We keep getting the same request from façade and solar-roof cleaners. They want a washing drone with a spray lance, fed by a hose from their pressure washer on the ground, so that nobody has to go up on ropes or a lift. We'd build it to order, one customer at a time, about 50 a year, so it has to be easy to adapt and repair. The pump gives up to 200 bar and 13 l/min. The hose is 10 mm outside with a G1/8 end, and customers' nozzles have a G1/4 thread. Count the hanging hose as a 6 kg payload. The drone must hold still against the jet, even if someone runs a short hose and gets the full 200 bar at the nozzle.

The operator sets the lance by hand before a flight, anywhere from 40° up to 80° down. I want 20 minutes of washing on a battery, and the flight computer must stay alive through a 45-second battery change. It works in its own spray, so IP55, from -10 to 40 °C. It has to sense walls and wires all round. Ready to fly, keep it under 1.1 m wide without the propeller blades and under 550 mm high. Packed, without blades and lance, it goes on a van shelf 600 mm square. One person carries it, so no more than 13 kg with battery and lance but without the hanging hose. It should survive a 3 g landing with the hose off.

We're an ordinary small drone builder: mills, lathes, saws, printers, sheet-metal work and an electronics bench, plus the usual outside suppliers for moulding, casting, extrusion, composites, coatings and circuit boards.

## Design

**What hose and jet ask of the rotors**

I budget 10.84 kg for the aircraft with battery and wash kit. With 6 kg of hose that makes 16.84 kg, or 165 N. Four rotors would hover at 41 N each.

A 1.4 mm orifice passes 13 l/min at 100 bar, which is what I expect a long hose to leave of the pump's 200. The recoil is twice pressure times area: 2 × 10 MPa × 1.54 mm² = 31 N, or 62 N at the full 200 bar. The worst case is 62 N with the lance 45° up. The jet then pushes down and back, and the mean thrust rises to 53 N a rotor. The recoil passes about 0.24 m from the centre of mass, taken at deck height. That is 15 N·m, or 11 N more on each rotor of one pair. I therefore need 64 N and size rotor and arm for 78 N.

The hose must not hang on the lance. There, 59 N would act 275 mm further forward and cost another 16 N·m of pitch. It hangs on an M5 eye under the middle of the belly, screwed into an aluminium beam.

**Four large rotors, not six small ones**

Within a width of 1.1 m, six rotors could be about 560 mm across, with 1.48 m² of disc against 1.27 m² for four of 635 mm. But two more arms add about 1.2 kg, which uses up what the larger disc saves, and bring two more folding joints to stow. I take four. The price is that the aircraft can't fly on after losing a rotor. So the ground below, with a margin for drift, must be fenced off whenever it flies. I have yet to ask customers whether they can; if not, it needs six. Front and rear discs pass about 34 mm apart in plan.

Ideal hover power is 304 W a rotor. At an estimated 64% overall efficiency, the four take 1.9 kW. If motor and controller pass on 89% of that, each propeller gets some 1.3 N·m at about 3,100 rpm; the motor gives 1.6 rated and 3.0 peak, driving directly without a gearbox. The 64 N case takes 1.3 × 64 / 41 = 2.0 N·m, which the motor can hold only for a short time. I buy stator and magnet ring as a frameless kit. The base and bell around them are turned and milled 6061, and the stainless shaft runs in two sealed 10 × 22 × 6 bearings. Blades are moulded in PA6-GF30, since their twist and thin edges repeat 400 times a year, in two hands.

**The battery**

52 cells in 13 × 4 hold 52 × 3.7 V × 5.06 Ah = 973 Wh. Using 80% at 1.9 kW gives about 24 minutes. Each motor controller limits itself to 35 A, so the four take 140 A at most of the 150 A that the pack's connector is rated for. A 60 W mat warms 3.6 kg of cells by about 1 K a minute.

The pack slides in from the rear on two rails. Hooks on its handle draw it against rubber buffers, so the contacts don't chatter. Case, lid and hatch are printed in V-0 PC, since plain PA12 burns. An 8 F capacitor feeds the flight core during a change: 334 J at 4.6 W lasts 72 s.

**Arms that fold but fly as if solid**

The 78 N of lift bends the arm's root with 78 × 0.387 m = 30 N·m. With a plain hinge and a side latch, all of this would go through a tongue 10 mm high. Instead, fork and tongue share one outer cone of 1 in 12, and a sleeve slides over the closed joint. Its aluminium liner is pressed onto the cone by a 60 N spring, which takes up tolerance and wear. The sleeve turns 45° on ramps until two pins in the fork drop into its pockets, and a Hall switch reports the lock. Fork and tongue are turned and milled 7075.

The fork's shank is 28 mm across and sits 30 mm deep in the nylon body. Peak pressure there is 6 × 30,200 / (28 × 30²) = 7 MPa, against PA12's yield of some 45.

Arm tubes are sawn 6061, 26 × 1 mm. At the pin hole, 24 N·m on 473 mm³ gives 51 MPa; with a hole factor of three that is about 150, against a yield near 240. Carbon would save roughly 115 g over four arms, but aluminium can be sawn, drilled and replaced in our own shop.

**A printed body round a metal core**

At 50 a year, moulds for the lower body, nose, cover and housings would freeze shapes that customers want changed. I print them in PA12. That also forms the arm roots, lead passages and controller pockets without further pieces. Nylon alone is too soft to join legs, hose and lance, so a bent 2 mm aluminium channel lies on the floor. Legs, tether eye and lance holder are screwed to it or to its cross beams.

**Lance and water way**

The lance tube could carry the water itself. At 200 bar a 22 × 1 tube sees 20 MPa × 10 / 1 = 200 MPa, close to 6061's yield. So a 10 × 1.5 stainless pipe runs inside it: 47 MPa in the plain wall, about 80 under the thread. Couplings are turned 316. The height limit sets the lance's length: 100 mm more would put the nozzle 55 mm over it at 40° up. At its flight setting of 17° down, the nozzle therefore lies only 34 mm ahead of the blade tips.

Recoil runs through the pivot, so the clamp holds only weight and hose: about 1.2 N·m with the lance level. Two rubber discs under a wing nut give 400 N × 2 × 0.5 × 9.6 mm = 3.8 N·m. A plate keyed to the trunnion makes both discs brake and keeps the nut from being turned back.

**Standing and packing**

Legs lean out 35° on 23 mm tubes to 18 mm skids. A cam lever clamps each leg, and a thumb screw locks it. In a 3 g landing 160 N at a skid's front end gives 107 MPa beside the tee.

The front arms fold under the rear ones. Packed width is then set by the feet: 488 mm. Length is about 510 mm over the lance bracket.

**Eyes, boards and leads**

A bought lidar hangs under the roof and looks out above it. Six radars, seven cameras and two range sensors cover the rest. Power, flight, motor and battery boards are our own four-way split; each motor board sits in its housing and is cooled into the motor's base. Arm leads run inside the tubes, with a coil that gives length when the arm folds. The ground hose couples to a plug on the right leg. From there the drone's own hose runs up under a strap, is clamped below the holder and loops up into the lance's rear.

**Order of assembly and service**

Motors, arms, legs and pack are built as units. The lower body takes belly sensors, core, leg sockets, boards and arms, then deck, rails and bulkhead, then nose and cover. Legs, blades and wash kit follow. A motor comes off downward with its controller. The front right propeller must be turned clear before that arm folds.

**Check against the brief**

- 6 kg hose: met on paper, 41 N hover against 78 N.
- Holding against 200 bar: met on paper at 17° down, with 40 N a rotor. With the lance 45° up it is missed for steady work: 2.0 N·m against 1.6 rated, so short bursts only. The motor must be rated for 2.5 N·m, as a full 13 kg would ask for 2.2 and the efficiency behind that is an estimate. That takes a stator some 17 mm tall instead of 11, so base, bell and shaft have to be drawn anew, and the folded arms' clearances worked out again. Steadiness in gusts is to be tested.
- 200 bar water way: the pipe holds, at 80 MPa against a yield near 205; the joints need a pressure test.
- Hose and nozzle threads: met at the lance, G1/8 and G1/4. The ground hose joins at the leg, so its G1/8 end needs a 1/4 in quick coupler, not in the model yet.
- Lance angles: the stops allow 45° up to 90° down. On level ground the nozzle touches at about 32° down, so for steeper settings it takes off from a stand and lands on it. At 80° down the nozzle hangs 445 × sin 80° + 2 - 247 = 193 mm below the skids. The stand is 0.25 m high, which leaves 57 mm: met only with the stand, which is still to be drawn and comes with each drone. It is two sheet-metal benches of 0.3 × 0.8 m, joined at the rear, with a slot of 0.2 m between them for lance and hose. A landing may be some 85 mm off to the side, which must be tested; an emergency landing elsewhere may break a steep lance, which still needs a joint that gives way first.
- 20 minutes: 24 estimated, 22 at the 12 kg that the stronger motors bring, or 20 at the full 13; to be tested. Washing 40° up is missed: with the 31 N jet, 12 kg takes 49 N a rotor and 2.5 kW, so under 19 minutes. It needs cells of 5.5 Ah.
- Battery change: 72 s against 45, met for the flight core; sensors go dark meanwhile.
- IP55: seals and vents are provided, but the 1.5 mm gap round the battery's 48 V blades is open and needs a rubber ring; then to be tested.
- -10 to 40 °C: the heater brings the cells from -10 to 10 °C in some 20 minutes, but spray would freeze on the blades. The water needs antifreeze, to be chosen and tested. 40 °C is missed: the cells have no cooling and may warm by some 25 K in a flight, and 40 + 25 = 65 °C is over the usual cell limit of 60. A cell of lower resistance, but of 5.5 Ah, has to be found and tested to keep the rise under 20 K; with 4.5 Ah even a hover would fall just short of 20 minutes.
- Sensing all round: fitted, to be tested in spray. How far off it finds thin wires isn't shown, and needs trials too.
- Width and height: about 982 and 480 mm, met with the lance at 17° down. At 40° up the nozzle reaches 247 + 445 × sin 40° + 8 = 541 mm, met too, though the 45° stop lets it reach 570 and must move to 41°; a lance 100 mm longer would reach 605. The price is a nozzle only 34 mm ahead of the blade tips at 17° down, and about 50 mm behind the foremost of them at 40° up. How much spray the rotors then draw in must be tested.
- Packed size: 488 × about 510 mm, met.
- Mass: 10.84 kg budgeted. As built it may come to about 11.6, or 12 with the stronger motors, too near 13 for an estimate to show it; weigh the first one.
- 3 g landing: at 12 kg the skids see 118 MPa against a yield near 240, but twice that if one end takes it all, so their wall must grow to 1.5 mm; struts, sockets and tees need a drop test.
- 50 a year: one a week, with moulds only for blades and rubber skid caps; printing hours are still to be added up.
- Adapting and repair: shells are printed to order and motors unscrew; arm tubes are bonded at both ends, so a swap has to be tried.

One more weak spot is the pack's case: even in V-0 PC, its behaviour in a cell fire must be tested before release. Some detergents crack PC round its screws, so that must be tested too.

**Before release**

Stronger motors, cooler cells, the stand and the other changes named above are not in the model that follows. All of them hold up its release.

design.py (build123d, millimetres) builds the pieces and their assembly, and ends with product, the parts list, where each made piece names the folder of its shop programs. Its other words: bodies: what moves as one, the first standing still; joins: how the copies of a body hold; joints: a tree, each at 0 in the pose drawn; stops: copies that meet at the end of a range; followers: pushed along until they touch; cables: drawn only; order: each copy with the way it comes from, and how far; show: about six seconds of the product at work; bends: pressed aside as the other moves; limbs: a latch, tab or flap that bends as part of its piece; yearly: how many are made in a year; spec: the ratings, loads, sizes and flows of such a product; drives: what moves each axis; tools: tool points with their payload; balances: it walks, flies, swims or balances. Part 1 of 5:

FILE: design.py
"""Hose-fed washing drone: a folding quadcopter with a spray lance under its belly. The nose points to -y."""

from math import atan, cos, degrees, hypot, pi, radians, sin, tan

from build123d import *


UP = (Align.CENTER, Align.CENTER, Align.MIN)
DOWN = (Align.CENTER, Align.CENTER, Align.MAX)
CUT = Mode.SUBTRACT
SIDES = (-1, 1)
TO_X, TO_LEFT = Rot(0, 90, 0), Rot(0, -90, 0)  # each turns a piece's z to that way
TO_Y, TO_FRONT = Rot(-90, 0, 0), Rot(90, 0, 0)
FLIP = Rot(180, 0, 0)
ON_XZ, ON_YZ = Plane.XZ.location, Plane.YZ.location

# Fastening
CLEAR = {2: 2.2, 2.2: 2.6, 2.9: 3.4, 3: 3.4, 4: 4.5, 5: 5.5, 6: 6.6}
PILOT = {2.2: 1.8, 2.9: 2.3}  # for thread-forming screws
CLINCH_HOLE = {3: 4.2, 4: 5.4}
BOND = 0.2  # play of a bonded seat, on the diameter
PRESS = 0.02  # a pin's seat is this much under size, a bearing's half as much
LEAD_IN = 0.5

# Rotors: front left, front right, rear left, rear right
FRONT_MOTOR, REAR_MOTOR = (448, -335, 225), (386, 335, 260)  # middle of the motor's top face
FRONT_SWEEP, REAR_SWEEP, DROOP = 25, 31, 6
FRONT_CANT, REAR_CANT = 2, 5  # the rotors lean about their arms, which helps them to yaw
FRONT_REACH, REAR_REACH = 367, 314  # rotor to fold, along the tube
FRONT_DIP, REAR_LIFT = 14, 11  # the front arms fold under the rear ones
TUBE_RISE = 24.5
PARKED = (3, 135, 48, 115)  # the way in which the folded blades point
CLOCKWISE = (True, False, False, True)

# Fold
FOLD, PIN_OFFSET, PIN_D, PIN_PLAY = 109, 10, 5, 0.05
PIN_HEAD, PIN_HEAD_H, PIN_TIP, PIN_THREAD, PIN_KEY, PIN_KEY_DEPTH = 7, 4.5, -10.5, 6.2, 3, 2.5  # the pin sits by its head in one ear and screws into the other
HINGE_D, KNUCKLE_R, KNUCKLE_PLAY, SCARF, TONGUE_W, SLOT_W, HINGE_BORE = 34, 6.4, 0.05, 17, 10, 10.2, 9.1
CONE_START, CONE_TAPER = -14, 1 / 12  # one cone over fork and tongue, which are paired in a ring gauge; the sleeve's liner seats on it without play
BRAKE_SIZE, BRAKE_SEAT, BRAKE_WASHER = (5.2, 10), 10.2, 1  # disc springs and a friction washer hold a folded arm with 1.6 N m
SPRING_POCKET, SPRING_STACK = 3.6, 3.15  # the springs lie loose in the tongue until the pin's head sets them, 160 degrees on from where it touches
ROOT_FACE, LOCK_PIN_X, LOCK_PIN_R, LOCK_TURN, GRIP_X, GRIP_GROOVE = -22, -17, 19.4, 45, -12.6, (31.3, 2)  # bayonet, and its O-ring, squeezed 14%
LOCK_RAMP, LOCK_CATCH, LOCK_PUSH = 2.2, 0.7, 0.8  # the slots draw the sleeve in, and its pins drop into pockets; it is pushed in to turn it back
LOCK_SPRING = (28.4, 34.8, 3)  # presses the liner on its cone and keeps the pins in their pockets: bore, outside, fitted height
SHANK_D, SHANK_END, SHANK_BORE, SHANK_BORE_END, FORK_SCREW_X = 28, -52, 18, -25, -42
COLLAR_END, SPIGOT_END, SPIGOT_BORE, SPIGOT_BORE_START, RIVET_X, RIVET_L = 12.5, 65, 16, 20, 59, 6
GROMMET_L, FORK_GROMMET_X, TONGUE_GROMMET_X = 6, -51, 48  # the harness is sealed fast in the fork's, and slides in the tongue's
SLACK_START, SLACK_PITCH, SLACK_R, SLACK_TURNS = 90, 44, 6, 3  # the harness lies coiled in the tube and gives 42: the fold draws 19, and its plugs come out under the housing
SLEEVE_D, SLEEVE_END, SLEEVE_RIBS, RIB_PITCH, RIB_H, HIGH_RIBS, TAB_ANGLE = 41, 23, 25, 10, 0.8, (32, 47), 85
LINER_D, LINER_PLAY, LINER_MOUTH, LINER_START, LINER_END = 35.6, 0.3, 34.5, -14.5, 13.6
LINER_PIN, LINER_PIN_COUNT, LINER_PIN_X, LINER_PIN_R, LINER_GROOVE = (2, 4), 3, 10, 17, (33.8, 4.5)  # the pins ride in the liner's groove: it floats by 1.25 each way, and rests on its cone while the sleeve turns
LINER_COAT = 0.05  # room on the cone's diameter for the liner's hard anodising and its PTFE, which lets a hand draw it off
SENSE_R, SENSE_ANGLE, SENSE_TILT, SENSE_BOSS = 21, 25, 6, (6.6, 36)  # the lock sensor faces a magnet, one for each way round that the sleeve goes on: 90 mT when locked

TUBE_D, TUBE_WALL, TUBE_END = 26, 1, -10
SOCKET_R, SOCKET_MOUTH, TUBE_SCREW_X = 15.6, -47, -36
INSERT_SPAN, INSERT_WINDOW, INSERT_DROP = (-42, -30), 13, 3.5  # the plug that the tube's screws bite into
TUBE_SEAL_X, TUBE_SEAL_L, TUBE_SEAL_SQUEEZE = -43, 6, 0.8  # the tube is sealed beyond the slack coil
TUBE_DRAIN_X, TUBE_DRAIN_D = -53, 3  # water from the fold drains ahead of the seal
FRONT_POST, REAR_POST = (28.6, 24, 46, 95), (18, 42, 50, 100)  # place, diameter, foot, top
POD_START, POD_END, POD_RAMPS, POD_TOP, POD_SLOTS = -120, -47.5, (11, 9), 21, 8
POD_LEAD_X, POD_ANTENNA, POD_OPENING, POD_LID_W, POD_LID_Z = -104, (38, 14, 1.5), 14.6, 16.8, 19.5  # the antenna hangs under a lid, which goes on when its lead is through
LIGHT_X, LIGHT_Z = 41.5, 17
ESC_X, ESC_Y, ESC_Z, ESC_SIZE, BOARD_T = 14.5, 2.4, 17.5, (45, 33), 1.6
ESC_POCKET, ESC_POCKET_X, ESC_POCKET_H, ESC_ROOM = (47.5, 22.4, 7), 14.25, 24.6, 0.5  # the controller stands on its motor, and goes up into the housing with it
SPREADER_X, SPREADER_SIZE, SPREADER_NECK = 25.2, (15, 7.5, 33.6), (5.3, 24)  # the controller is screwed to it, and its heat goes on into the motor's base; thickness above a height
SPREADER_RELIEFS = [(5.8, 14, 2.3), (14, 20.7, 4), (20.7, 29.2, 1.8)]  # from, to, depth: over the drivers, over the phase leads' joints, and for low switches and gap pad
GAP_PAD_SIZE, GAP_PAD_Z = (15, 6, 1), 23.7  # the switches are 1 high, and squeeze it by 20%
SPREADER_SCREW, SPREADER_SEAT, SPREADER_TAP, SPREADER_DRILL = (29.5, 8.2), -3, 9, 11
BULK_AT, BULK_SIZE, BULK_FOOT, BULK_PITCH, BULK_LEAD_Z = [(-3.9, -4.6), (6.2, -4.6)], (10, 25), 4.5, 5, 3  # the controller's two bulk capacitors
BULK_BEAD = (5, 7, 28)  # a bead of silicone beds them on the board: width, from, to
ARM_PLUG, ARM_PLUG_X, ARM_LEAD_D, ARM_LANES = (5, 13), -28, 3.2, [(3, 3), (3, -3)]  # bullet plugs, which pass the hinge's bore
THROTTLE_LANE, THROTTLE_D, ANTENNA_LANE, RADIO_LEAD_D, NAVIGATION_LEAD_D = (-1.8, 3.4), 2.6, (-3, -1), 1.4, 2

# Motor; z = 0 is its top face
MOTOR_D, RIM_Z, STEP_D, STEP_Z, STATOR_Z, STATOR_H, HUB_END = 80, -4.5, 74, -6, -9.5, 11, -22
STATOR_BORE, STATOR_D, STATOR_SLOTS, MAGNETS, AIR_GAP = 46, 68, 24, 28, 0.5
BEARING, UPPER_SEAT, LOWER_SEAT, SEAT_SHOULDER = (10, 22, 6), -11, -16, 19  # 6900
MOUNT_R, MOUNT_SEAT, MOUNT_HEAD, LIGHTEN_R, LIGHTEN_D, LIGHTEN_FLOOR = 18, -5, 7.6, 17, 8, -2  # four M4 on a circle of 36
VENT_R, VENT_W, VENTS, GROMMET_WALL = (28, 33), 6, 12, 0.6
BELL_D, BELL_BORE, BELL_TOP, BELL_FLOOR, BELL_BOTTOM, BELL_BOSS, BOSS_Z = 79, 76, -5.2, -24.5, -27.5, 38, -29.5
RING_Z, RING_H, BELL_WINDOW_R, BELL_WINDOW_D, BELL_WINDOWS, KEY_HOLE, KEY_SPAN = -21.5, 13, 30, 10, 8, 8, (50, 70)
BELL_WINDOW_START, NOTCH_W, NOTCH_DEPTH = 37.5, 6, 2
SHOULDER_D, FLANGE_D, FLANGE_T, SHAFT_TOP, SHAFT_TAP, SHAFT_DRILL = 13, 20, 2, -5.2, 12, 15

# Propeller, 635 across with 254 pitch
PROP_PITCH, PIVOT_R, HUB_SCREW_R, POST_D = 254, 20, 14, 8
HUB_PLATE_Z, HUB_Z, CAP_T, BAR_L, BAR_W = -34, -40.7, 2.5, 44, 17.9
EYE_D, EYE_T, NECK_L, BLADE_Z, EDGE_LAND = 22, 4.5, 24, -37.85, 0.9
BLADE_ROWS = [  # from the pivot: distance, leading edge, trailing edge, share of the pitch, thickness, rise
    (24, 11, -11, 0, 4.5, 0), (48, 15, -17, 0.45, 4.4, 0.3), (72, 21, -28, 0.88, 4.2, 1), (96, 22, -31, 1, 4, 1.8),
    (144, 20, -28, 1, 3.4, 3.6), (192, 17, -24, 1, 2.8, 5.6), (240, 13, -20, 1, 2.2, 7.8), (270, 9, -17, 1, 1.8, 9),
    (285, 3, -16, 1, 1.5, 7.5), (297.5, -5, -15, 1, 1.2, 3)]

# Body
BELLY, DECK, WALL, SKIN = 259, 327, 2.5, 2
FLOOR = BELLY + WALL
NOSE_Y, NOSE_BACK, TAIL_Y, HALF_W = -174, -40, 183, 66
CHEEK = [(44, NOSE_Y, 5), (57, -161, 8), (62, -145, 20), (HALF_W, -100, 60)]  # plan of the front: x, y, corner radius
DECK_PLAN = [*CHEEK, (HALF_W, TAIL_Y, 8)]
KEEL_PLAN = [(44, NOSE_Y, 5), (55, -161, 8), (59.5, -145, 20), (63, -100, 60), (63, TAIL_Y - 2, 8)]
NOSE_PLAN = [*CHEEK, (HALF_W, NOSE_BACK, 3)]
NOSE_TOP = 448
CROWN = [(424, NOSE_PLAN),
         (433, [(43.5, -174, 5), (56, -161, 8), (60.5, -145, 20), (63, -100, 60), (57, -40.5, 6)]),
         (442, [(42.5, -173.5, 5), (54, -160.5, 8), (57, -145, 20), (56.5, -100, 60), (44, -44, 10)]),
         (NOSE_TOP, [(40, -171.5, 5), (48.5, -159, 8), (50.5, -145, 20), (48.5, -100, 60), (35, -54, 12)])]
ROOF = [(NOSE_BACK, 429), (70, 426), (TAIL_Y, 420)]  # y and height of the battery cover
SHOULDER_Y, SHOULDER_X, SHOULDER_TOP = 106, 57, 350
FRONT_ROOT = [(0, 21.5, 21.5, -21.5, 21.3), (16, 22.2, 23.5, -22, 20), (32, 23.2, 27, -23.5, 17), (48, 24.4, 31.5, -26, 13), (64, 25, 36, -29, 10)]
REAR_ROOT = [(0, 21.5, 21.5, -21.5, 21.3), (16, 21.8, 22, -22, 15), (32, 22, 22.5, -22.5, 11), (48, 22, 22.5, -24, 10), (64, 22, 22.5, -27, 10)]
VENT_AT, VENT_SPANS, VENT_WIDTH = (50.5, -167.5), [(335, 375), (379, 422)], 12
GRILLE_Y, GRILLE_Z, GRILLE_SIZE = -117, 386, (24, 56)
BEZEL_D, REAR_BEZEL_D, CAMERA_D, CAMERA_L, EYE_Z = 19, 21, 14, 20, 437
LIDAR_Y, LIDAR_BODY, LIDAR_NECK, DOME_D, LIDAR_SCREW_R, LIDAR_COLLAR_D, LIDAR_COLLAR_H = -116, (56, 56, 24), 46, 44, 28.5, 70, 6
NOSE_SCREW_Y, NOSE_SCREW_Z = -138, (338, 415)
ROOF_SEAM = (1, 1, 0.4)  # round the top of the nose: from the edge, width, depth
ROOT_BAND, ROOT_GROOVE = (46, -26, 7), (-35.5, 2, 24)  # on the rear roots: diameter, place, width; place, width, height

# Inside the body
SHEET, RADAR_SIZE, RADAR_HOLES = 2, (48, 28), 41
GASKET_T, GASKET_GAP, PIP_D = 2, 1.4, 4.6  # foam, squeezed by 30% until pips round the screws meet
CROSS_Y, CROSS_WINDOW, CROSS_BAR = (153, 160), (68, 314), (149, 164)  # the frame between the rear arms' roots
DECK_EDGE = [(42.5, NOSE_Y + 3, 3), (54.5, -159, 4), (59.2, -144.5, 4), (63, -100), (63, SHOULDER_Y - 1, 2), (SHOULDER_X - 0.6, SHOULDER_Y - 1), (SHOULDER_X - 0.6, TAIL_Y - 3, 4)]
LEDGE_EDGE = [(41, NOSE_Y + 6.5, 2), (51.4, -157.2, 3), (55.8, -143.8, 3), (59.5, -100), (59.5, SHOULDER_Y - 4.5, 1), (SHOULDER_X - 4, SHOULDER_Y - 4.5, 2), (SHOULDER_X - 4, TAIL_Y - 6.5, 2)]
FRAME_W, FRAME_Y, FRAME_WALL_Y, FRAME_TOP = 110, (-166, 48), (-104, 48), 298
BEAM_SIZE = (100, 10, 16)
POWER_Y, POWER_SIZE, POWER_HOLES, POWER_POST = -10, (90, 104), (80, 94), 22
FLIGHT_Y, FLIGHT_SIZE, FLIGHT_HOLES, FLIGHT_POST, GEL_SIZE, GEL_THREAD = -118, (80, 60), (72, 52), 6, 8, 5
COMPASS_AT, COMPASS_SIZE = (-36, 170), (16, 10, 4)
BULKHEAD_Y, BULKHEAD_W, BULKHEAD_TOP, BULKHEAD_FOOT, FOOT_SCREW = -92, 116, 418, 20, (52, -104)
COMPUTER_Z, COMPUTER_SIZE, COMPUTER_HOLES, PAD_T = 384, (84, 58, 13), (76, 48), 1
SINK_L, SINK_H, SINK_BASE, FIN_H, FIN_T, FINS = 92, 58, 6, 16, 1.4, 9
DUCT_Y, DUCT_SCREW, FAN_SIZE, FAN_HOLES = -137, (55, -126), (50, 15), 40
RAIL_Y, RAIL_L, RAIL_X, RAIL_H, RAIL_BOLTS, RAIL_SIDE_SCREWS, RAIL_SCREW_Z = 10, 180, 59.5, 15, (-82, 0, 82), (-70, -30, 30, 70), 338
RAIL_FLARE, SILL_X, SILL_RAMP = (14, 3), (43, 56), 12  # the sills carry the battery from the mouth to the rails' flared slots
TAIL_SCREW, COVER_TAB = (40, 176), (128, 356)
CAPACITOR_Y, CAPACITOR_SIZE, CAPACITOR_HOLES = 78, (64, 36, 18), 50
PLUG_Z, PLUG_SIZE, PLUG_DEPTH, PLUG_HOLES, BLADE_X, SIGNAL_PINS = 342, (34, 12), 11, 46, 9, (5, 5)
PLUG_GAP, SOCKET_FRONT, SUPPLY_PLUG_L = 1.5, 9, 9  # the blades mate over 1.5 each way; the power board's leads end in a plug on the socket's front
BUFFER_X, BUFFER_SIZE, BUFFER_STUD, BUFFER_SQUEEZE = 40, (10, 15), 8, 2.5  # two buffers hold the battery against its hooks with 100 N, and with 50 to 150 over the case's scatter
NOSE_SOCKET, NOSE_SOCKET_SIZE, NOSE_RIB_Y = (0, -83.5, 424), (30, 10, 10), (-87, -81)  # all leads of the nose end here; a hand plugs it through the battery's opening
DRAIN_Y, DRAIN_SIZE = (-150, -122, -102), (7, 2)  # spray that comes in with the cooling air runs off the deck
LEAD_SLOT = ((0, -124.5), (92, 18))
SLOT_LEADS = {"left radio": (-40, 1.4), "left pod": (-35, 1.4), "left camera": (-29, 1.6), "service": (-22, 1.8), "minus": (-8, 6.5), "battery": (0, 2), "plus": (8, 6.5),
              "link": (16, 2), "supply": (22.5, 3), "right camera": (29, 1.6), "right pod": (35, 1.4), "right radio": (40, 1.4)}  # x and diameter
# Where the leads meet the boards, from each board's middle
PACK_LEAD_HOLE, ARM_LEAD_HOLE, PHASE_LEAD_HOLE, BULK_LEAD_HOLE = 4.4, 2.4, 2.4, 0.9
POWER_FEED, POWER_ARM_PLUG = (8, -45), (25, 52)
POWER_SOCKETS = {"flight": (-38, -22), "computer": (38, -22), "signals": (0, -24), "capacitor": (0, 44), "ports": [(s * 38, y) for s in SIDES for y in (0, 18)], "lamps": [(s * 6, 30) for s in SIDES]}
FLIGHT_SOCKETS = {"arms": [(s * 35.5, y) for y in (-14, 14) for s in SIDES], "locks": [(s * 35.5, 0) for s in SIDES], "navigation": [(s * 27.5, 12) for s in SIDES],
                  "supply": (-22, 25), "signals": (-6, 25.5), "rear bus": (20, 25), "link": (16, -25.5), "battery": (0, -25.5)}
ESC_VALLEY = sum(x for x, _ in BULK_AT) / 2 - ESC_X  # the supply's joints lie between the two capacitors
ESC_FEED, ESC_SIGNAL, ESC_PHASES, ESC_SCREWS = [(ESC_VALLEY, 3.7), (ESC_VALLEY, -2.3)], (-15, 11), [(x, 0) for x in (5, 11, 17)], [(6, -13.8), (11.7, 13.8)]
ESC_BULK = [(x + s * BULK_PITCH / 2 - ESC_X, BULK_LEAD_Z - ESC_Z) for x, _ in BULK_AT for s in SIDES]
BMS_PADS = {"cells minus": (-40, -13), "pack minus": (14, -13), "cells plus": (34, 16), "pack plus": (34, -16), "taps": (8, 20), "heater": (-14, 20), "button": (-27, 20), "link": (-40, 20)}

# Battery: 13 x 4 cells of size 21700, 48.2 V, 977 Wh
PACK_W, PACK_Y, PACK_Z = 108, (-89.8, 199), (330, 414)
CELL_D, CELL_L, CELL_PITCH, ROW_PITCH, ROWS, FIRST_ROW, CELL_Z = 21.3, 70.3, 22.4, 19.4, 13, -57, 335
BUS_T, BUS_L, BUS_MARGIN, HOLDER_T, PAD_THICKNESS = 0.5, 94, 7.5, 2, (2, 7)
CELL_BUTTON, CELL_RING = (10, 0.6), (11, 21, 0.5)  # a paper ring covers the can's shoulder round each plus terminal
FUSE_TAB, FUSE_GAP, FUSE_NECK, FUSE_REACH, FUSED_MARGIN = 8, 1.5, 0.8, 14, 13  # each plus terminal is welded to a tab, whose long neck melts if that cell shorts
BMS_Y, BMS_Z, BMS_SIZE, STRIP_TAB = -73, 378, (98, 50), (-24, 14, 19)
SWITCH_AT, SWITCH_SINK, SINK_RECESS, SWITCH_PAD_T = (-7, 365), (30, 22, 9), 3, 1  # leads the main switch's heat through the pack's wall into the bulkhead
SINK_PLAY = (0.3, 0.5)  # in the hatch's collar: across the bar's flanks, which are bonded, and along its sawn length; neutral-cure silicone fills and seals both
WALL_PAD = (28, 20, 7)  # squeezed by 1.8, and by 0.6 at the least
HATCH_Z, HATCH_SIZE, HATCH_LEDGE = 377, (93, 53), (2, 1.5)  # the braids are screwed to the board through this opening
TERMINAL, LUG_T, LUG_BARREL, LUG_TURNS = (9, 7), 1, (6, 11, 3.2), (300, 273, 120, 240)  # the lugs' sleeved barrels: from, to, thickness; and the way in which each points
BRAID_T, BRAID_X, TAPE_SIZE = 2.2, 24, (14, 0.3)  # the pack's main leads are sleeved flat braid of 10 mm2
HANDLE_AT, HANDLE_DROP, HANDLE_R, HANDLE_T, HOOK_R, HOOK_TIP, STUD_D = (194, 398), 52, 6, 4, 22, 16, 6  # the hook's finger draws the pack home by 5
CATCH_W, CATCH_T, CATCH_NUB = 32, 1.2, [(16.4, -57.5), (18.8, -55), (22, -55.7)]  # a leaf that snaps behind the grip with 16 N, strained by 1.2%; y and z from the handle's pivot

LEG_ROOT, LEG_LEAN, TOE_OUT = (47, -10, BELLY), 35, 4
LEG_BOLT_X, LEG_BOLT_Y, LEG_FLANGE_T, GUSSET_W = (23, 43), 23, 6, 30
STRUT_D, STRUT_WALL, STRUT_START, SOCKET_END, LEG_SPIGOT_D, LEG_SPIGOT_END, LEG_COLLAR_END = 23, 1, 22, 61, 27, 76, 93
SKID_D, SKID_WALL, SKID_Y, SKID_CAP_D, CAP_FLUTES = 18, 1, (-166, 126), 25, 6
LEG_L = (BELLY - SKID_CAP_D / 2) / cos(radians(LEG_LEAN))
STRUT_END, TEE_SCREW = LEG_L - 12, 19
LEG_CLAMP, LEG_LUG = (18.5, 86), 11  # the clamp screw: ahead of the strut, and along it; across the lugs
CAM_R, CAM_OFFSET, CAM_FLAT, CAM_W, LEVER_L = 6, 0.8, 0.3, 12, 26  # the lever's cam draws the lugs together by 1.3, and drops past its crest onto a flat
CAM_DOWEL, CAM_WASHER = 6, (4.3, 12, 1)
LEG_LOCK_Z, LEG_LOCK_R, LEG_LOCK_HOLE = 68.5, 22, 4.2  # a thumb screw from behind locks collar, socket and strut
STRAPS, STRAP_W, STRAP_LOOP, HOSE_D, HOSE_OFFSET = (120, 228), 15, (18, 13), 10, 19.5
PLUG_STAND, PLUG_AIM, FERRULE_D = (-37, 163), 45, 13  # the hose's plug stands off behind the strut and points aft, so that a coupler of 28 goes on
TETHER_Y, TETHER_EYE = LEG_ROOT[1] + LEG_BOLT_Y, (12, 4.5, 14)  # the ground hose hangs on this eye by its grip and weak link: bore, wire, shank

HOLDER_SHEET, HOLDER_W, HOLDER_BACK, HOLDER_BEND_Y, TAB_W, TAB_TOP, WINDOW = 3, 96, -72, -172, 68, 299, (46, 269, 288)
HOLDER_FRONT, ACCESSORY_SCREW = -192, (42.5, -186)
HOLDER_BOLTS = [(x, y) for x in (-41, 41) for y in (-156, -82)]
BLOCK_X, BLOCK_Y, BLOCK_H, BLOCK_BOLTS, CHEEK_BOLTS = (-10, 10), (-167, -104), 15, (-159, -112), (-150.5, -120.5)
SADDLE_AT, SADDLE_BOLT_X, SADDLE_BOLT_Z = (-8, sum(BLOCK_BOLTS) / 2, 221), -17, 230  # the hose, and the bolt that clamps it
SADDLE_X, SADDLE_W, SADDLE_JAW, SADDLE_GAP, SADDLE_HEEL, SADDLE_SCREW_Z = (-31, 6), 14, 11, 1.5, 3, 231
PIVOT, LANCE_DIP, LANCE_UP, LANCE_DOWN = (0, -262, 247), 17, 45, 90
CHEEK_T, CHEEK_R, DISC_T, DISC_D, PLATE_T, PIVOT_D = 6, 15.6, 1, 26, 3, 5
PLATE_KEY = (12.3, 9.05)  # broached to the trunnion's flats
PIVOT_FACE, TRUNNION_D, TRUNNION_AF, TRUNNION_L, STOP_Z = 9, 12, 9, 10, 16  # the socket's trunnion, and the shoulder that ends its swing
SOCKET_FLAT, SOCKET_AF, SOCKET_Z, SOCKET_RING, SOCKET_SEAT = 14, 27, (-13, 38), 6, 17.5
LANCE_D, LANCE_WALL, LANCE_END = 22, 1, 386  # at 40 degrees up the nozzle stays 9 under the height limit
PIPE_D, PIPE_WALL, PIPE_PITCH, PIPE_THREAD = 10, 1.5, 1, 10
INLET_D, INLET_L, OUTLET_D, OUTLET_L, WATER_BORE = 17, 22, 19, 37, 6
ORIFICE, NOZZLE_L = 1.4, 20  # 13 l/min and 31 N at 100 bar, which 40 m of hose leave of the pump's 200
INLET_FLATS, OUTLET_FLATS = (15, -32, -22), (17, LANCE_END + 29.5, LANCE_END + 35.5)  # across, from, to
G18, G14 = (9.728, 0.907), (13.157, 1.337)  # pipe threads G1/8 and G1/4: diameter, pitch
INLET_CORE, HOSE_THREAD, OUTLET_CORE, NOZZLE_CORE, NOZZLE_THREAD, NOZZLE_DRILL = 8.9, 9, 9, 11.8, 12.6, 17
HOSE_SEAL, NOZZLE_SEAL = (10, 13.5, 1), (13.5, 18, 1.5)  # copper washers to DIN 7603: bore, outside, thickness
TIP_Z, TIP_D, TIP_SCREWS, TIP_SCREW_Y, TIP_LUG = (LANCE_END - 19, LANCE_END + 29), 28, (LANCE_END - 13, LANCE_END + 17), 17, 10


def facing(at, way, across=None):
    """A place whose z points along way."""
    return Location(Plane(at, x_dir=across, z_dir=way))


def spot(place, x=0, y=0, z=0):
    return [round(v, 2) for v in (place * Pos(x, y, z)).position]


def toward(place, x=0, y=0, z=1):
    return [round(v, 4) for v in ((place * Pos(x, y, z)).position - place.position).normalized()]


def left(point):
    return (-point[0], *point[1:])


def drill_point(d):
    return d / 2 / tan(radians(59))


def cone(x):
    """The fold's diameter."""
    return HINGE_D - (x - CONE_START) * CONE_TAPER


def corners(size):
    return [(i * size[0] / 2, j * size[1] / 2) for i in SIDES for j in SIDES]


def circle_of(radius, count, start=0):
    return [(radius * cos(radians(start + 360 * k / count)), radius * sin(radians(start + 360 * k / count))) for k in range(count)]


# Places
HEADINGS = (180 + FRONT_SWEEP, -FRONT_SWEEP, 180 - REAR_SWEEP, REAR_SWEEP)
CANTS = (-FRONT_CANT, FRONT_CANT, REAR_CANT, -REAR_CANT)
TILTS = (FRONT_DIP, -FRONT_DIP, REAR_LIFT, -REAR_LIFT)
REACHES = (FRONT_REACH, FRONT_REACH, REAR_REACH, REAR_REACH)
MOTORS = [Location(at, (0, 0, heading)) * Rot(cant, 0, 0) for at, heading, cant in zip((left(FRONT_MOTOR), FRONT_MOTOR, left(REAR_MOTOR), REAR_MOTOR), HEADINGS, CANTS)]
TUBE = Pos(0, 0, TUBE_RISE) * Rot(0, DROOP, 0)  # the tube's axis in the motor's frame
ARMS = [motor * TUBE * Pos(-reach, 0, 0) * Rot(-cant, 0, 0) for motor, reach, cant in zip(MOTORS, REACHES, CANTS)]
SLEEVES = [arm * Rot(tilt, 0, 0) for arm, tilt in zip(ARMS, TILTS)]
HINGES = [sleeve * Rot(over, 0, 0) for sleeve, over in zip(SLEEVES, (180, 0, 0, 180))]  # x along the arm, which folds toward y
ROTORS = [motor * Rot(0, 0, parked - heading) for motor, parked, heading in zip(MOTORS, PARKED, HEADINGS)]
FORK_SCREW = Pos(FORK_SCREW_X, 19, 0) * TO_Y
LOCK_SENSOR = Rot(SENSE_ANGLE, 0, 0) * Pos(ROOT_FACE - 0.4, 0, -SENSE_R) * Rot(0, 90 + SENSE_TILT, 0)
LOCK_MAGNETS = [Rot(SENSE_ANGLE + turn, 0, 0) * Pos(ROOT_FACE + LOCK_PUSH, 0, -SENSE_R) * TO_X for turn in (0, 180)]
LINER_PINS = [FLIP * Rot(360 * i / LINER_PIN_COUNT, 0, 0) * Pos(LINER_PIN_X, 0, LINER_PIN_R) for i in range(LINER_PIN_COUNT)]
ESC = Pos(ESC_X, ESC_Y + BOARD_T / 2, ESC_Z) * TO_FRONT  # the board's back
SPREADER = Pos(SPREADER_X, ESC_Y + BOARD_T / 2, 0)
TUBE_SCREWS = [TUBE * Pos(TUBE_SCREW_X, 0, 0) * Rot(45 * s, 0, 0) * Pos(0, 0, SOCKET_R - 0.6) for s in SIDES]
MOUNTS = circle_of(MOUNT_R, 4, 45)
LEGS = [Location(left(LEG_ROOT), (0, 0, 180)), Location(LEG_ROOT)]
STRUT = Rot(0, 180 - LEG_LEAN, 0) * Rot(0, 0, 180)  # z down the strut, x outward
FEET = [Pos((leg * STRUT * Pos(0, 0, LEG_L)).position) for leg in LEGS]
SKIDS = [foot * Rot(0, 0, s * TOE_OUT) * TO_Y for foot, s in zip(FEET, SIDES)]
LEG_BOLTS = [(s * x, LEG_ROOT[1] + t * LEG_BOLT_Y) for s in SIDES for x in LEG_BOLT_X for t in SIDES]
HOSE_PLUG = Pos(0, *PLUG_STAND) * Rot(PLUG_AIM, 0, 0)  # in the right strut's frame
PLUG_SCREW = HOSE_PLUG * Pos(4, -FERRULE_D / 2 - 4, 1) * TO_X
LANCE = Pos(PIVOT) * Rot(90 + LANCE_DIP, 0, 0)  # z along the lance, y up
BLOCK_MID = sum(BLOCK_X) / 2
FRAME_BOLTS = [*HOLDER_BOLTS, *[(BLOCK_MID, y) for y in BLOCK_BOLTS]]
FLANK = degrees(atan((CHEEK[3][0] - CHEEK[2][0]) / (CHEEK[3][1] - CHEEK[2][1])))


def on_flank(side, y, z):
    """A place on the nose's slanting side wall, with z outward and y up."""
    x = CHEEK[2][0] + (y - CHEEK[2][1]) * tan(radians(FLANK))
    return facing((side * x, y, z), (side * cos(radians(FLANK)), -sin(radians(FLANK)), 0), (sin(radians(FLANK)), side * cos(radians(FLANK)), 0))


VENT_PLACES = [facing((s * VENT_AT[0], VENT_AT[1], 0), (s, -1, 0), (1, s, 0)) for s in SIDES]
GRILLES = [on_flank(s, GRILLE_Y, GRILLE_Z) for s in SIDES]
NOSE_SCREWS = [*[on_flank(s, NOSE_SCREW_Y, z) for s in SIDES for z in NOSE_SCREW_Z], *[facing((s * HALF_W, RAIL_Y + RAIL_SIDE_SCREWS[0], RAIL_SCREW_Z), (s, 0, 0)) for s in SIDES]]
COVER_SCREWS = [facing((s * HALF_W, y, z), (s, 0, 0)) for s in SIDES for y, z in (*[(RAIL_Y + y, RAIL_SCREW_Z) for y in RAIL_SIDE_SCREWS[1:]], COVER_TAB)]
DECK_SCREWS = {"rail": [(s * RAIL_X, RAIL_Y + y) for s in SIDES for y in RAIL_BOLTS], "duct": [left(DUCT_SCREW), DUCT_SCREW], "tail": [left(TAIL_SCREW), TAIL_SCREW]}
DECK_BOSSES = [place for places in DECK_SCREWS.values() for place in places]
PILOT_EYE = facing((0, NOSE_Y - 1, EYE_Z - 1), (0, -1, 0))
HEAD_EYES = [*[facing((s * 54, -168, EYE_Z), (s * 0.8, -0.6, 0)) for s in SIDES], *[facing((s * 59, -49, EYE_Z - 2), (s * 0.8, 0.6, 0.15)) for s in SIDES]]
BELLY_EYES = [Pos(0, y, BELLY - 1) * FLIP for y in (68, 160)]
EYES = [PILOT_EYE, *HEAD_EYES, *BELLY_EYES]
LIDAR, LIDAR_SEAT = Pos(0, LIDAR_Y, NOSE_TOP), -SKIN - GASKET_GAP
RADARS = [  # front, left, right, rear, down, up; z points into the body
    facing((0, NOSE_Y + 7.5, 384), (0, 1, 0), (1, 0, 0)), facing((-56.5, 92, 289), (1, 0, 0), (0, 1, 0)), facing((56.5, 92, 289), (-1, 0, 0), (0, 1, 0)),
    facing((0, TAIL_Y - 9, 298), (0, -1, 0), (1, 0, 0)), Pos(0, 108, FLOOR + 5.5), Pos(0, -10, 420.6) * FLIP]
RANGE_SENSORS = [Pos(0, -70, NOSE_TOP), Pos(0, 136, BELLY) * FLIP]
LAMPS = [Pos(s * 23, 141, BELLY) * FLIP for s in SIDES]
PORTS, SERVICE_PORT = [Pos(s * 40, y, BELLY) * FLIP for s in SIDES for y in (64, 122)], Pos(-22, 84, BELLY) * FLIP
VENT_PLUGS = [Pos(22, 84, BELLY) * FLIP, Pos(-26, PACK_Y[1], 370) * TO_Y]  # for the barometer, and for the cells' gas
LID_SCREWS = [(s * x, y) for s in SIDES for x, y in ((49, PACK_Y[0] + 6), (46, PACK_Y[1] - 5))]
SWITCH = Pos(SWITCH_AT[0], PACK_Y[0], SWITCH_AT[1]) * TO_Y
HATCH = Pos(0, PACK_Y[0], HATCH_Z) * TO_Y
BUFFERS = [Pos(s * BUFFER_X, BULKHEAD_Y, PLUG_Z) * TO_Y for s in SIDES]
BMS = Pos(0, BMS_Y, BMS_Z) * TO_FRONT
TERMINALS = [BMS * Pos(*at, BOARD_T) * Rot(0, 0, turn) for at, turn in zip(BMS_PADS.values(), LUG_TURNS)]
CELLS = [((k - 1.5 + 0.25 * (-1) ** row) * CELL_PITCH, FIRST_ROW + row * ROW_PITCH, row) for row in range(ROWS) for k in range(4)]
LAST_ROW, CELL_TOP = FIRST_ROW + (ROWS - 1) * ROW_PITCH, CELL_Z + CELL_L
PACK_MIDDLE = (FIRST_ROW + LAST_ROW) / 2
CELL_PLACES = [Pos(x, y, CELL_TOP) * FLIP if row % 2 else Pos(x, y, CELL_Z) for x, y, row in CELLS]
HANDLE = Pos(0, *HANDLE_AT)
HANDLE_PIVOTS = [HANDLE * facing((s * (PACK_W / 2 + HANDLE_T + 0.7), 0, 0), (s, 0, 0)) for s in SIDES]
BUTTON = Pos(0, PACK_Y[1], 385) * TO_Y


# Sketches and features that several pieces share

def hole(d, depth):
    """Cuts from the present places down their z."""
    Cylinder(d / 2, depth, align=DOWN, mode=CUT)


def lead_in(d):
    """Chamfers the mouths of such holes."""
    Cone(d / 2 - LEAD_IN, d / 2 + LEAD_IN, 2 * LEAD_IN, align=DOWN, mode=CUT)


def block(x, y, z, mode=Mode.ADD):
    """A box between the given limits."""
    with Locations((min(x), min(y), min(z))):
        Box(abs(x[1] - x[0]), abs(y[1] - y[0]), abs(z[1] - z[0]), align=(Align.MIN,) * 3, mode=mode)


def rounded(points):
    """A polygon from (x, y) or (x, y, corner radius)."""
    with BuildSketch() as sketch:
        with BuildLine():
            Polyline(*[p[:2] for p in points], close=True)
        make_face()
        for p in points:
            if len(p) > 2 and p[2]:
                fillet(sketch.vertices().sort_by_distance((*p[:2], 0))[0], p[2])
    face = sketch.face()
    return face if face.normal_at().Z > 0 else -face


def plan(half, z, inset=0.0):
    """A symmetric outline at height z, from its right half."""
    last = len(half) - 1
    moved = [(x - inset * (0.4 if k == 0 else 1), y + inset * (1 if k == 0 else 0.4 if k == 1 else -1 if k == last else 0), max(r - inset / 2, 1)) for k, (x, y, r) in enumerate(half)]
    return Pos(0, 0, z) * rounded([*moved, *[left(p) for p in reversed(moved)]])


def both_halves(half):
    """A symmetric polygon from its right half."""
    return rounded([*half, *map(left, reversed(half))])


def oblong(length, width, radius=None):
    with BuildSketch() as sketch:
        if radius:
            RectangleRounded(length, width, radius)
        else:
            SlotOverall(max(length, width), min(length, width), rotation=90 * (width > length))
    return sketch.face()


def disc(d):
    return Face(Wire.make_circle(d / 2))


def about_z(profile):
    """The section to revolve about z, from (diameter, z)."""
    return ON_XZ * rounded([(d / 2, *rest) for d, *rest in profile])


def about_x(profile):
    """The section to revolve about x, from (diameter, x)."""
    return rounded([(x, d / 2, *rest) for d, x, *rest in profile])


def turned(profile):
    with BuildPart() as piece:
        revolve(about_z(profile), Axis.Z)
    return piece.part


def tube(d, wall, start, end):
    return turned([(d - 2 * wall, start), (d, start), (d, end), (d - 2 * wall, end)])


def radar_bosses(places, height):
    with Locations(*places), Locations(*[(s * RADAR_HOLES / 2, 0) for s in SIDES]):
        Cylinder(3, height, align=DOWN)
        hole(PILOT[2.2], 5.5)


# Body

def root_solid(arm, rows):
    with BuildPart() as root:
        loft([arm * Pos(ROOT_FACE - back, 0, (top + bottom) / 2) * TO_X * oblong(top - bottom, 2 * half, r) for back, half, top, bottom, r in rows])
    return root.part


def make_lower_body():
    with BuildPart() as body:
        loft([plan(KEEL_PLAN, BELLY, 3), plan(KEEL_PLAN, BELLY + 4), plan(DECK_PLAN, DECK)], ruled=True)
        for arm in ARMS[:2]:
            add(root_solid(arm, FRONT_ROOT))
        block((-150, 150), (-250, 0), (DECK, 400), CUT)
        extrude(plan(DECK_PLAN, DECK) & Pos(0, SHOULDER_Y + 50, DECK) * oblong(200, 100, 1), SHOULDER_TOP - DECK)
        for arm, s in zip(ARMS[2:], SIDES):
            add(root_solid(arm, REAR_ROOT))
            with Locations(arm * Pos(ROOT_BAND[1], 0, 0) * TO_LEFT):
                Cylinder(ROOT_BAND[0] / 2, ROOT_BAND[2], align=UP)
            with Locations(arm * Pos(ROOT_GROOVE[0], -s * REAR_ROOT[1][1], 0)):
                Box(ROOT_GROOVE[1], 4, ROOT_GROOVE[2], mode=CUT)
        # An index tab on each front root meets the sleeve's when the arm is locked
        for sleeve, s in zip(SLEEVES[:2], SIDES):
            with Locations(sleeve * Rot(s * TAB_ANGLE, 0, 0) * Pos(ROOT_FACE - 2, 0, SLEEVE_D / 2 + 0.6)):
                Box(3.6, 4, 3)
        with Locations(*[sleeve * LOCK_SENSOR for sleeve in SLEEVES]):
            Cylinder(SENSE_BOSS[0] / 2, SENSE_BOSS[1], align=DOWN)
        # The room inside, and the battery's way between the shoulders
        loft([plan(KEEL_PLAN, FLOOR, WALL + 1.5), plan(KEEL_PLAN, BELLY + 5, WALL), plan(DECK_PLAN, DECK, WALL)], ruled=True, mode=CUT)
        block((-SHOULDER_X, SHOULDER_X), (SHOULDER_Y - 20, TAIL_Y + 5), (DECK, 400), CUT)
        for s in SIDES:
            extrude(Pos(0, SHOULDER_Y, 0) * ON_XZ * rounded([(s * SHOULDER_X, DECK + 1), (s * SHOULDER_X, DECK - 4), (s * 63.5, DECK - 18), (s * 63.5, DECK + 1)]), TAIL_Y - SHOULDER_Y - 6, dir=(0, 1, 0))
            block((s * (SHOULDER_X - 0.4), s * (HALF_W - SKIN - 0.2)), (COVER_TAB[0] - 6, COVER_TAB[0] + 6), (SHOULDER_TOP, COVER_TAB[1] + 4))
        with Locations(*[place * Pos(0, 0, -SKIN) for place in COVER_SCREWS[3::4]]):
            hole(PILOT[2.9], 8)
        # A frame across the body takes the rear arms' bending
        land = DECK - SHEET - GASKET_GAP
        with BuildPart():
            block((-HALF_W, HALF_W), CROSS_Y, (BELLY, land))
            block((-HALF_W, HALF_W), CROSS_BAR, (CROSS_WINDOW[1], land))
            loft([plan(KEEL_PLAN, BELLY + 1, 3.5), plan(KEEL_PLAN, BELLY + 4, 1.5), plan(DECK_PLAN, DECK, 1.5)], ruled=True, mode=Mode.INTERSECT)
            extrude(Pos(0, CROSS_BAR[0], (FLOOR + CROSS_WINDOW[1]) / 2) * ON_XZ * oblong(CROSS_WINDOW[0], CROSS_WINDOW[1] - FLOOR, 9), 20, both=True, mode=CUT)
        # Fork seats, their screws, the ways for the arms' leads, and the lock sensors
        for arm, sleeve, hinge, dive in zip(ARMS, SLEEVES, HINGES, (8, 8, 24, 24)):
            with Locations(hinge * Pos(ROOT_FACE, 0, 0) * TO_X):
                hole(SHANK_D + BOND, ROOT_FACE - SHANK_END + 0.5)
                lead_in(SHANK_D + BOND)
            with Locations(arm * Pos(SHANK_END + 5, 0, 0) * Rot(0, 90 - dive, 0)):
                hole(22, 48)
            with Locations(hinge * FORK_SCREW):
                hole(CLEAR[4], 7)
                Cylinder(4.2, 8, align=UP, mode=CUT)
            with Locations(sleeve * LOCK_SENSOR * Pos(0, 0, 1)):
                hole(4 + BOND, 65)
        # The ledge for the deck's gasket, and the bosses under the deck
        with BuildPart():
            extrude(plan(DECK_PLAN, land, 1.5) - Pos(0, 0, land) * both_halves(LEDGE_EDGE), -SKIN)
            for s in SIDES:
                block((s * (SHOULDER_X + 1.5), s * HALF_W), (SHOULDER_Y + 1, TAIL_Y - 5), (land - SKIN, DECK), CUT)
                block((s * SHOULDER_X, s * (SHOULDER_X + 1.5)), (SHOULDER_Y + 1, TAIL_Y - 5), (land, DECK + 1))
        for x, y in DECK_BOSSES:
            with Locations((x, y, land)):
                Cylinder(4, 12, align=DOWN)
                Cylinder(PIP_D / 2, GASKET_GAP, align=UP)
            if y == TAIL_SCREW[1]:
                block((x - 2, x + 2), (y, TAIL_Y - 1), (land - 12, land))
            else:
                block((x, (HALF_W - 1.5 if y > CHEEK[3][1] else 62) * x / abs(x)), (y - 2.5, y + 2.5), (land - 12, land))
            with Locations((x, y, DECK - SHEET)):
                hole(PILOT[2.9], 12)
        # Belly: bolt holes, cameras, sensors, lamps and ports
        with Locations(*[(x, y, FLOOR) for x, y in (*FRAME_BOLTS, *LEG_BOLTS)]):
            hole(CLEAR[4], WALL)
        with Locations((0, TETHER_Y, FLOOR)):
            hole(CLEAR[5], WALL)
        for places, d, height in ((BELLY_EYES, BEZEL_D, 9), (RANGE_SENSORS[1:], 10, 6), (LAMPS, 18, 6), ([*PORTS, SERVICE_PORT], 14, 6), (VENT_PLUGS[:1], 12, 5)):
            with Locations(*[(place.position.X, place.position.Y, BELLY) for place in places]):
                Cylinder(d / 2 + 2, height, align=UP)
                Cylinder((d + BOND) / 2, height, align=UP, mode=CUT)
        radar_bosses(RADARS[1:5], 6.8)
    return body.part


def roof_section(y, top, inset):
    bottom = DECK - 30
    return Pos(0, y, 0) * ON_XZ * rounded([(HALF_W - inset, bottom), (HALF_W - inset, top - inset, 14 - inset), (inset - HALF_W, top - inset, 14 - inset), (inset - HALF_W, bottom)])


def nose_solid(inset):
    with BuildPart() as nose:
        loft([plan(half, z - inset * (z - CROWN[0][0]) / (NOSE_TOP - CROWN[0][0]), inset) for z, half in CROWN])
        extrude(plan(NOSE_PLAN, DECK, inset), CROWN[0][0] - DECK)
    return nose.part


NOSE_SEATS = [(EYES[:3], BEZEL_D, 11), (EYES[3:5], REAR_BEZEL_D, 18)]

def make_nose_shell():
    with BuildPart() as shell:
        add(nose_solid(0))
        with BuildPart(mode=CUT):
            add(nose_solid(SKIN))
            for eyes, d, depth in NOSE_SEATS:
                with Locations(*[eye * Pos(0, 0, 4) for eye in eyes]):
                    hole(d + 4, depth + 4)
            with Locations(RANGE_SENSORS[0]):
                hole(14, 7)
        extrude(roof_section(NOSE_BACK, ROOF[0][1], SKIN), 8, dir=(0, -1, 0), mode=CUT)
        for eyes, d, depth in NOSE_SEATS:
            with Locations(*[eye * Pos(0, 0, 16) for eye in eyes]):
                hole(d + BOND, depth + 18)
        with Locations(RANGE_SENSORS[0]):
            hole(10 + BOND, 8)
        with Locations(LIDAR):
            hole(LIDAR_NECK + 0.6, SKIN)
            with Locations(*circle_of(LIDAR_SCREW_R, 4, 45)):
                Cylinder(2.7, -LIDAR_SEAT, align=DOWN)
                hole(CLEAR[3], -LIDAR_SEAT)
        edge, width, depth = ROOF_SEAM
        extrude(plan(CROWN[-1][1], NOSE_TOP, edge) - plan(CROWN[-1][1], NOSE_TOP, edge + width), -depth, mode=CUT)
        # Two tall air inlets in each front corner, and an outlet in each side
        half = VENT_WIDTH / 2
        for place, s in zip(VENT_PLACES, SIDES):
            for (low, high), shoulder in zip(VENT_SPANS, (2, 9)):
                extrude(place * rounded([(s * half, low, 2.5), (s * half, high, 2), (-s * half, high, shoulder), (-s * half, low, 2.5)]), 3, both=True, mode=CUT)
        for place in GRILLES:
            extrude(place * oblong(GRILLE_SIZE[0] - 3.6, GRILLE_SIZE[1] - 3.6, 3), 3, both=True, mode=CUT)
        with Locations(*NOSE_SCREWS):
            Cone(5.2, 4, 2.4)
            Cylinder(3.1, 2, align=UP, mode=CUT)
            hole(CLEAR[2.9], SKIN + 0.1)
        # Drains at the deck, and the rib that holds the nose's socket
        with Locations(*[on_flank(s, y, DECK) for s in SIDES for y in DRAIN_Y]):
            Box(DRAIN_SIZE[0], 2 * DRAIN_SIZE[1], 10, mode=CUT)
        width, height, depth = NOSE_SOCKET_SIZE
        block((-width / 2 - 2, width / 2 + 2), NOSE_RIB_Y, (NOSE_SOCKET[2] - height / 2 - 2, NOSE_TOP - 1))
        extrude(Pos(NOSE_SOCKET) * TO_Y * oblong(width + BOND, height + BOND, 1), depth, mode=CUT)
        radar_bosses(RADARS[:1], 6.5)
    return shell.part


def make_battery_cover():
    with BuildPart() as cover:
        loft([roof_section(y + 0.3 * (y == NOSE_BACK), top, 0) for y, top in ROOF])
        extrude(plan(DECK_PLAN, DECK), 120, mode=Mode.INTERSECT)
        with BuildPart(mode=CUT):
            loft([roof_section(y, top, SKIN) for y, top in ROOF])
            extrude(rounded([(HALF_W, -50), (HALF_W, TAIL_Y - 9), (59.2, TAIL_Y - 3), (59.2, TAIL_Y), (-59.2, TAIL_Y), (-59.2, TAIL_Y - 3), (-HALF_W, TAIL_Y - 9), (-HALF_W, -50)]), 450, mode=Mode.INTERSECT)
        block((-80, 80), (SHOULDER_Y - 0.3, TAIL_Y), (DECK, SHOULDER_TOP), CUT)
        with Locations(*COVER_SCREWS):
            hole(CLEAR[2.9], SKIN + 0.1)
        # Studs that the battery's handle hooks onto
        with Locations(*[facing((s * (HALF_W - 1), HANDLE_AT[0] - HOOK_R, HANDLE_AT[1]), (s, 0, 0)) for s in SIDES]):
            Cylinder(STUD_D / 2, HALF_W - 1 - PACK_W / 2 - 0.8, align=DOWN)
            Cone(STUD_D / 2, STUD_D, 5.5, align=DOWN)
        radar_bosses(RADARS[5:], 7)
    return cover.part


def make_vent_screen():
    low, high = VENT_SPANS[0][0], VENT_SPANS[1][1]
    with BuildPart() as screen:
        block((-6.6, 6.6), (low - 4, high + 1.5), (-SKIN - 2.6, -SKIN - 0.1))
        with Locations((0, (low + high) / 2, 0)), GridLocations(1, 4, 1, 21):
            Box(9.6, 2.6, 12, mode=CUT)
    return screen.part


def make_side_grille():
    with BuildPart() as grille:
        extrude(oblong(*GRILLE_SIZE, 4), 1.2)
        extrude(oblong(GRILLE_SIZE[0] - 4, GRILLE_SIZE[1] - 4, 3), -SKIN)
        with GridLocations(1, 4.4, 1, 11):
            Box(GRILLE_SIZE[0] - 8, 3, 8, mode=CUT)
    return grille.part


def make_lens_bezel():
    return turned([(CAMERA_D + BOND, -11), (BEZEL_D - 1, -11), (BEZEL_D, -10.5), (BEZEL_D, 0, 1), (CAMERA_D + 1.6, 0), (CAMERA_D + BOND, -0.8)])


def make_rear_bezel():
    return turned([(CAMERA_D + BOND, -18), (REAR_BEZEL_D - 1, -18), (REAR_BEZEL_D, -17.5), (REAR_BEZEL_D, 0, 2.4), (CAMERA_D + 1.6, 0), (CAMERA_D + BOND, -0.8)])


def make_lidar_collar():
    with BuildPart() as collar:
        revolve(about_z([(LIDAR_NECK + 0.4, 0), (LIDAR_COLLAR_D, 0), (LIDAR_COLLAR_D - 1, 1.5), (57, LIDAR_COLLAR_H - 1, 4), (50, LIDAR_COLLAR_H), (LIDAR_NECK + 0.4, LIDAR_COLLAR_H)]), Axis.Z)
        with Locations(*[(x, y, 2) for x, y in circle_of(LIDAR_SCREW_R, 4, 45)]):
            hole(CLEAR[3], 2)
            Cylinder(3.1, 5, align=UP, mode=CUT)
    return collar.part


def make_lidar_gasket():
    """It seals round the neck and round each screw."""
    with BuildPart() as gasket:
        extrude(oblong(*LIDAR_BODY[:2], 6) - disc(LIDAR_NECK + 0.2), GASKET_T)
        with Locations(*[(x, y, GASKET_T) for x, y in circle_of(LIDAR_SCREW_R, 4, 45)]):
            hole(5.8, GASKET_T)
    return gasket.part


# Core

def bent_section(points, thickness):
    """A sheet's section along its middle line, bent with an inside radius of one thickness."""
    with BuildSketch() as section:
        with BuildLine():
            FilletPolyline(*points, radius=1.5 * thickness)
        trace(line_width=thickness)
    return section.face()


FRAME_NUTS = [(x, y, CLINCH_HOLE[4]) for x, y in FRAME_BOLTS]
POWER_POSTS = [(x, POWER_Y + y) for x, y in corners(POWER_HOLES)]
FLIGHT_POSTS = [(x, FLIGHT_Y + y) for x, y in corners(FLIGHT_HOLES)]
FRAME_HOLES = [*FRAME_NUTS, *[(x, y, CLINCH_HOLE[3]) for x, y in (*POWER_POSTS, *FLIGHT_POSTS)], *[(x, y, CLEAR[4]) for x, y in LEG_BOLTS], (0, TETHER_Y, CLEAR[5]), (0, -10, 28), (0, -60, 30), (0, -92, 20), (0, 33, 20)]
FRAME_TONGUE = [(47.5, FRAME_WALL_Y[0]), (47.5, -160), (41.5, FRAME_Y[0])]
FRAME_WINDOWS = [(y, 282, 20) for y in range(-84, 40, 28)]


def make_core_frame():
    middle, z = FRAME_W / 2 - SHEET / 2, FLOOR + SHEET / 2
    with BuildPart() as frame:
        extrude(Pos(0, FRAME_WALL_Y[0], 0) * ON_XZ * bent_section([(-middle, FRAME_TOP), (-middle, z), (middle, z), (middle, FRAME_TOP)], SHEET), FRAME_WALL_Y[1] - FRAME_WALL_Y[0], dir=(0, 1, 0))
        extrude(Pos(0, 0, FLOOR) * both_halves(FRAME_TONGUE), SHEET)
        for x, y, d in FRAME_HOLES:
            with Locations((x, y, FLOOR + SHEET)):
                hole(d, SHEET)
        for y, z, d in FRAME_WINDOWS:
            with Locations(Pos(FRAME_W, y, z) * TO_X):
                hole(d, 2 * FRAME_W)
    return frame.part


def make_leg_beam():
    with BuildPart() as beam:
        Box(*BEAM_SIZE, align=UP)
        with Locations(*[(s * x, 0, BEAM_SIZE[2]) for s in SIDES for x in LEG_BOLT_X]):
            hole(4, BEAM_SIZE[2])
        with Locations((0, 0, BEAM_SIZE[2])):
            hole(5, BEAM_SIZE[2])
    return beam.part


def deck_outline():
    with BuildSketch() as deck:
        add(both_halves(DECK_EDGE))
        with Locations(*DECK_BOSSES, *[(s * CAPACITOR_HOLES / 2, CAPACITOR_Y) for s in SIDES]):
            Circle(CLEAR[3] / 2, mode=CUT)
        with Locations(left(FOOT_SCREW), FOOT_SCREW):
            Circle(CLINCH_HOLE[3] / 2, mode=CUT)
        with Locations(LEAD_SLOT[0]):
            SlotOverall(*LEAD_SLOT[1], mode=CUT)
    return deck.face()


def make_deck():
    with BuildPart() as deck:
        extrude(deck_outline(), SHEET)
    return deck.part


def make_deck_gasket():
    """It closes the boards' bay, and runs round each screw."""
    with BuildSketch() as ring:
        add(both_halves(DECK_EDGE) - both_halves(LEDGE_EDGE))
        with Locations(*DECK_BOSSES):
            Circle(4)
            Circle(PIP_D / 2 + 0.1, mode=CUT)
        add(both_halves(DECK_EDGE), mode=Mode.INTERSECT)
    return flat(ring.face(), GASKET_T)


BULKHEAD_HOLES = [*[(x, COMPUTER_Z + z, CLEAR[3]) for x, z in corners(COMPUTER_HOLES)], *[(s * x, PLUG_Z, CLEAR[3]) for s in SIDES for x in (PLUG_HOLES / 2, BUFFER_X)]]


def make_bulkhead():
    y, z = BULKHEAD_Y - SHEET / 2, DECK + SHEET / 2
    with BuildPart() as bulkhead:
        extrude(ON_YZ * bent_section([(y + SHEET / 2 - BULKHEAD_FOOT, z), (y, z), (y, BULKHEAD_TOP)], SHEET), BULKHEAD_W / 2, both=True)
        for x, z, d in BULKHEAD_HOLES:
            with Locations(Pos(x, BULKHEAD_Y, z) * TO_Y):
                hole(d, SHEET)
        extrude(Pos(0, y, PLUG_Z) * ON_XZ * oblong(PLUG_SIZE[0] + 0.6, PLUG_SIZE[1] + 0.6, 2), SHEET, both=True, mode=CUT)
        with Locations(*[(s * FOOT_SCREW[0], FOOT_SCREW[1], DECK + SHEET) for s in SIDES]):
            hole(CLEAR[3], SHEET)
    return bulkhead.part


def sink_section():
    """Across the profile: height, and depth from the base."""
    pitch = (SINK_H - FIN_T) / (FINS - 1)
    fins = [p for k in range(FINS) for y in [SINK_H / 2 - k * pitch] for p in ((y, SINK_BASE), (y, SINK_BASE + FIN_H), (y - FIN_T, SINK_BASE + FIN_H), (y - FIN_T, SINK_BASE))]
    return [(-SINK_H / 2, 0), (SINK_H / 2, 0), *fins[1:-1]]


def make_heat_sink():
    with BuildPart() as sink:
        extrude(ON_YZ * rounded(sink_section()), SINK_L / 2, both=True)
        with Locations(*corners(COMPUTER_HOLES)):
            Cylinder(1.5, SINK_BASE, align=UP, mode=CUT)
    return sink.part


def make_air_duct():
    wall = on_flank(1, DUCT_Y, 0).position.X - SKIN - 0.6
    with BuildPart() as duct:
        block((-wall, wall), (DUCT_Y - SKIN, DUCT_Y), (DECK, BULKHEAD_TOP + 1))
        for s in SIDES:
            block((s * (DUCT_SCREW[0] - 6), s * wall), (DUCT_Y, DUCT_SCREW[1] + 5), (DECK, DECK + 3))
            with Locations((s * DUCT_SCREW[0], DUCT_SCREW[1], DECK + 3)):
                hole(CLEAR[2.9], 3)
        with Locations(*[place * Pos(0, 0, -SKIN - 0.1) for place in NOSE_SCREWS[:4]]):
            Cylinder(3.6, 11, align=DOWN)
            hole(PILOT[2.9], 9.5)
        with Locations(Pos(0, DUCT_Y - SKIN, COMPUTER_Z) * TO_FRONT):
            with Locations(*corners((FAN_HOLES, FAN_HOLES))):
                Cylinder(3.2, 8.5, align=DOWN)
                hole(PILOT[2.9], 8.5)
            hole(FAN_SIZE[0] - 3, 9)
        with Locations(Pos(-44, DUCT_Y, 408) * TO_Y):  # for the fan's plug
            hole(10, SKIN)
    return duct.part


def make_battery_rail():
    inner, outer = PACK_W / 2 + 0.3 - RAIL_X, HALF_W - SKIN - 0.1 - RAIL_X
    ledge, end, (run, rise) = PACK_Z[0] - DECK, RAIL_L / 2, RAIL_FLARE
    with BuildPart() as rail:
        extrude(ON_XZ * rounded([(inner - 7, 0), (outer, 0), (outer, RAIL_H), (inner, RAIL_H), (inner, ledge + 4.4), (inner + 2.2, ledge + 4.4), (inner + 2.2, ledge), (inner - 7, ledge)]), end, both=True)
        # Both ends are flared, as the one piece serves left and right
        for s in SIDES:
            flare = rounded([(s * (end - run), ledge), (s * (end - 4), ledge), (s * end, ledge - 0.8), (s * end, ledge + 4.4 + rise), (s * (end - run), ledge + 4.4)])
            extrude(Pos(inner + 2.2, 0, 0) * ON_YZ * flare, 10, dir=(-1, 0, 0), mode=CUT)
            extrude(Pos(0, 0, ledge + 1) * rounded([(inner, s * (end - 8)), (inner + 1.4, s * end), (inner, s * end)]), RAIL_H, mode=CUT)
        with Locations(*[(0, y, RAIL_H) for y in RAIL_BOLTS]):
            hole(CLEAR[2.9], RAIL_H)
        with Locations(*[Pos(outer, y, RAIL_SCREW_Z - DECK) * TO_X for y in RAIL_SIDE_SCREWS]):
            hole(PILOT[2.9], outer - inner)
    return rail.part


def make_battery_sill():
    start, end, top = RAIL_Y + RAIL_L / 2 + 0.3, TAIL_Y - 5, PACK_Z[0] - DECK
    with BuildPart() as sill:
        extrude(ON_YZ * rounded([(start, 0), (end, 0), (end, 0.8), (end - SILL_RAMP, top, 10), (start, top)]), (SILL_X[1] - SILL_X[0]) / 2, both=True)
    return sill.part


def board(size, *holes):
    with BuildPart() as laminate:
        extrude(oblong(*size, 2), BOARD_T)
        for d, places in holes:
            with Locations(*[(x, y, BOARD_T) for x, y in places]):
                hole(d, BOARD_T)
    return laminate.part
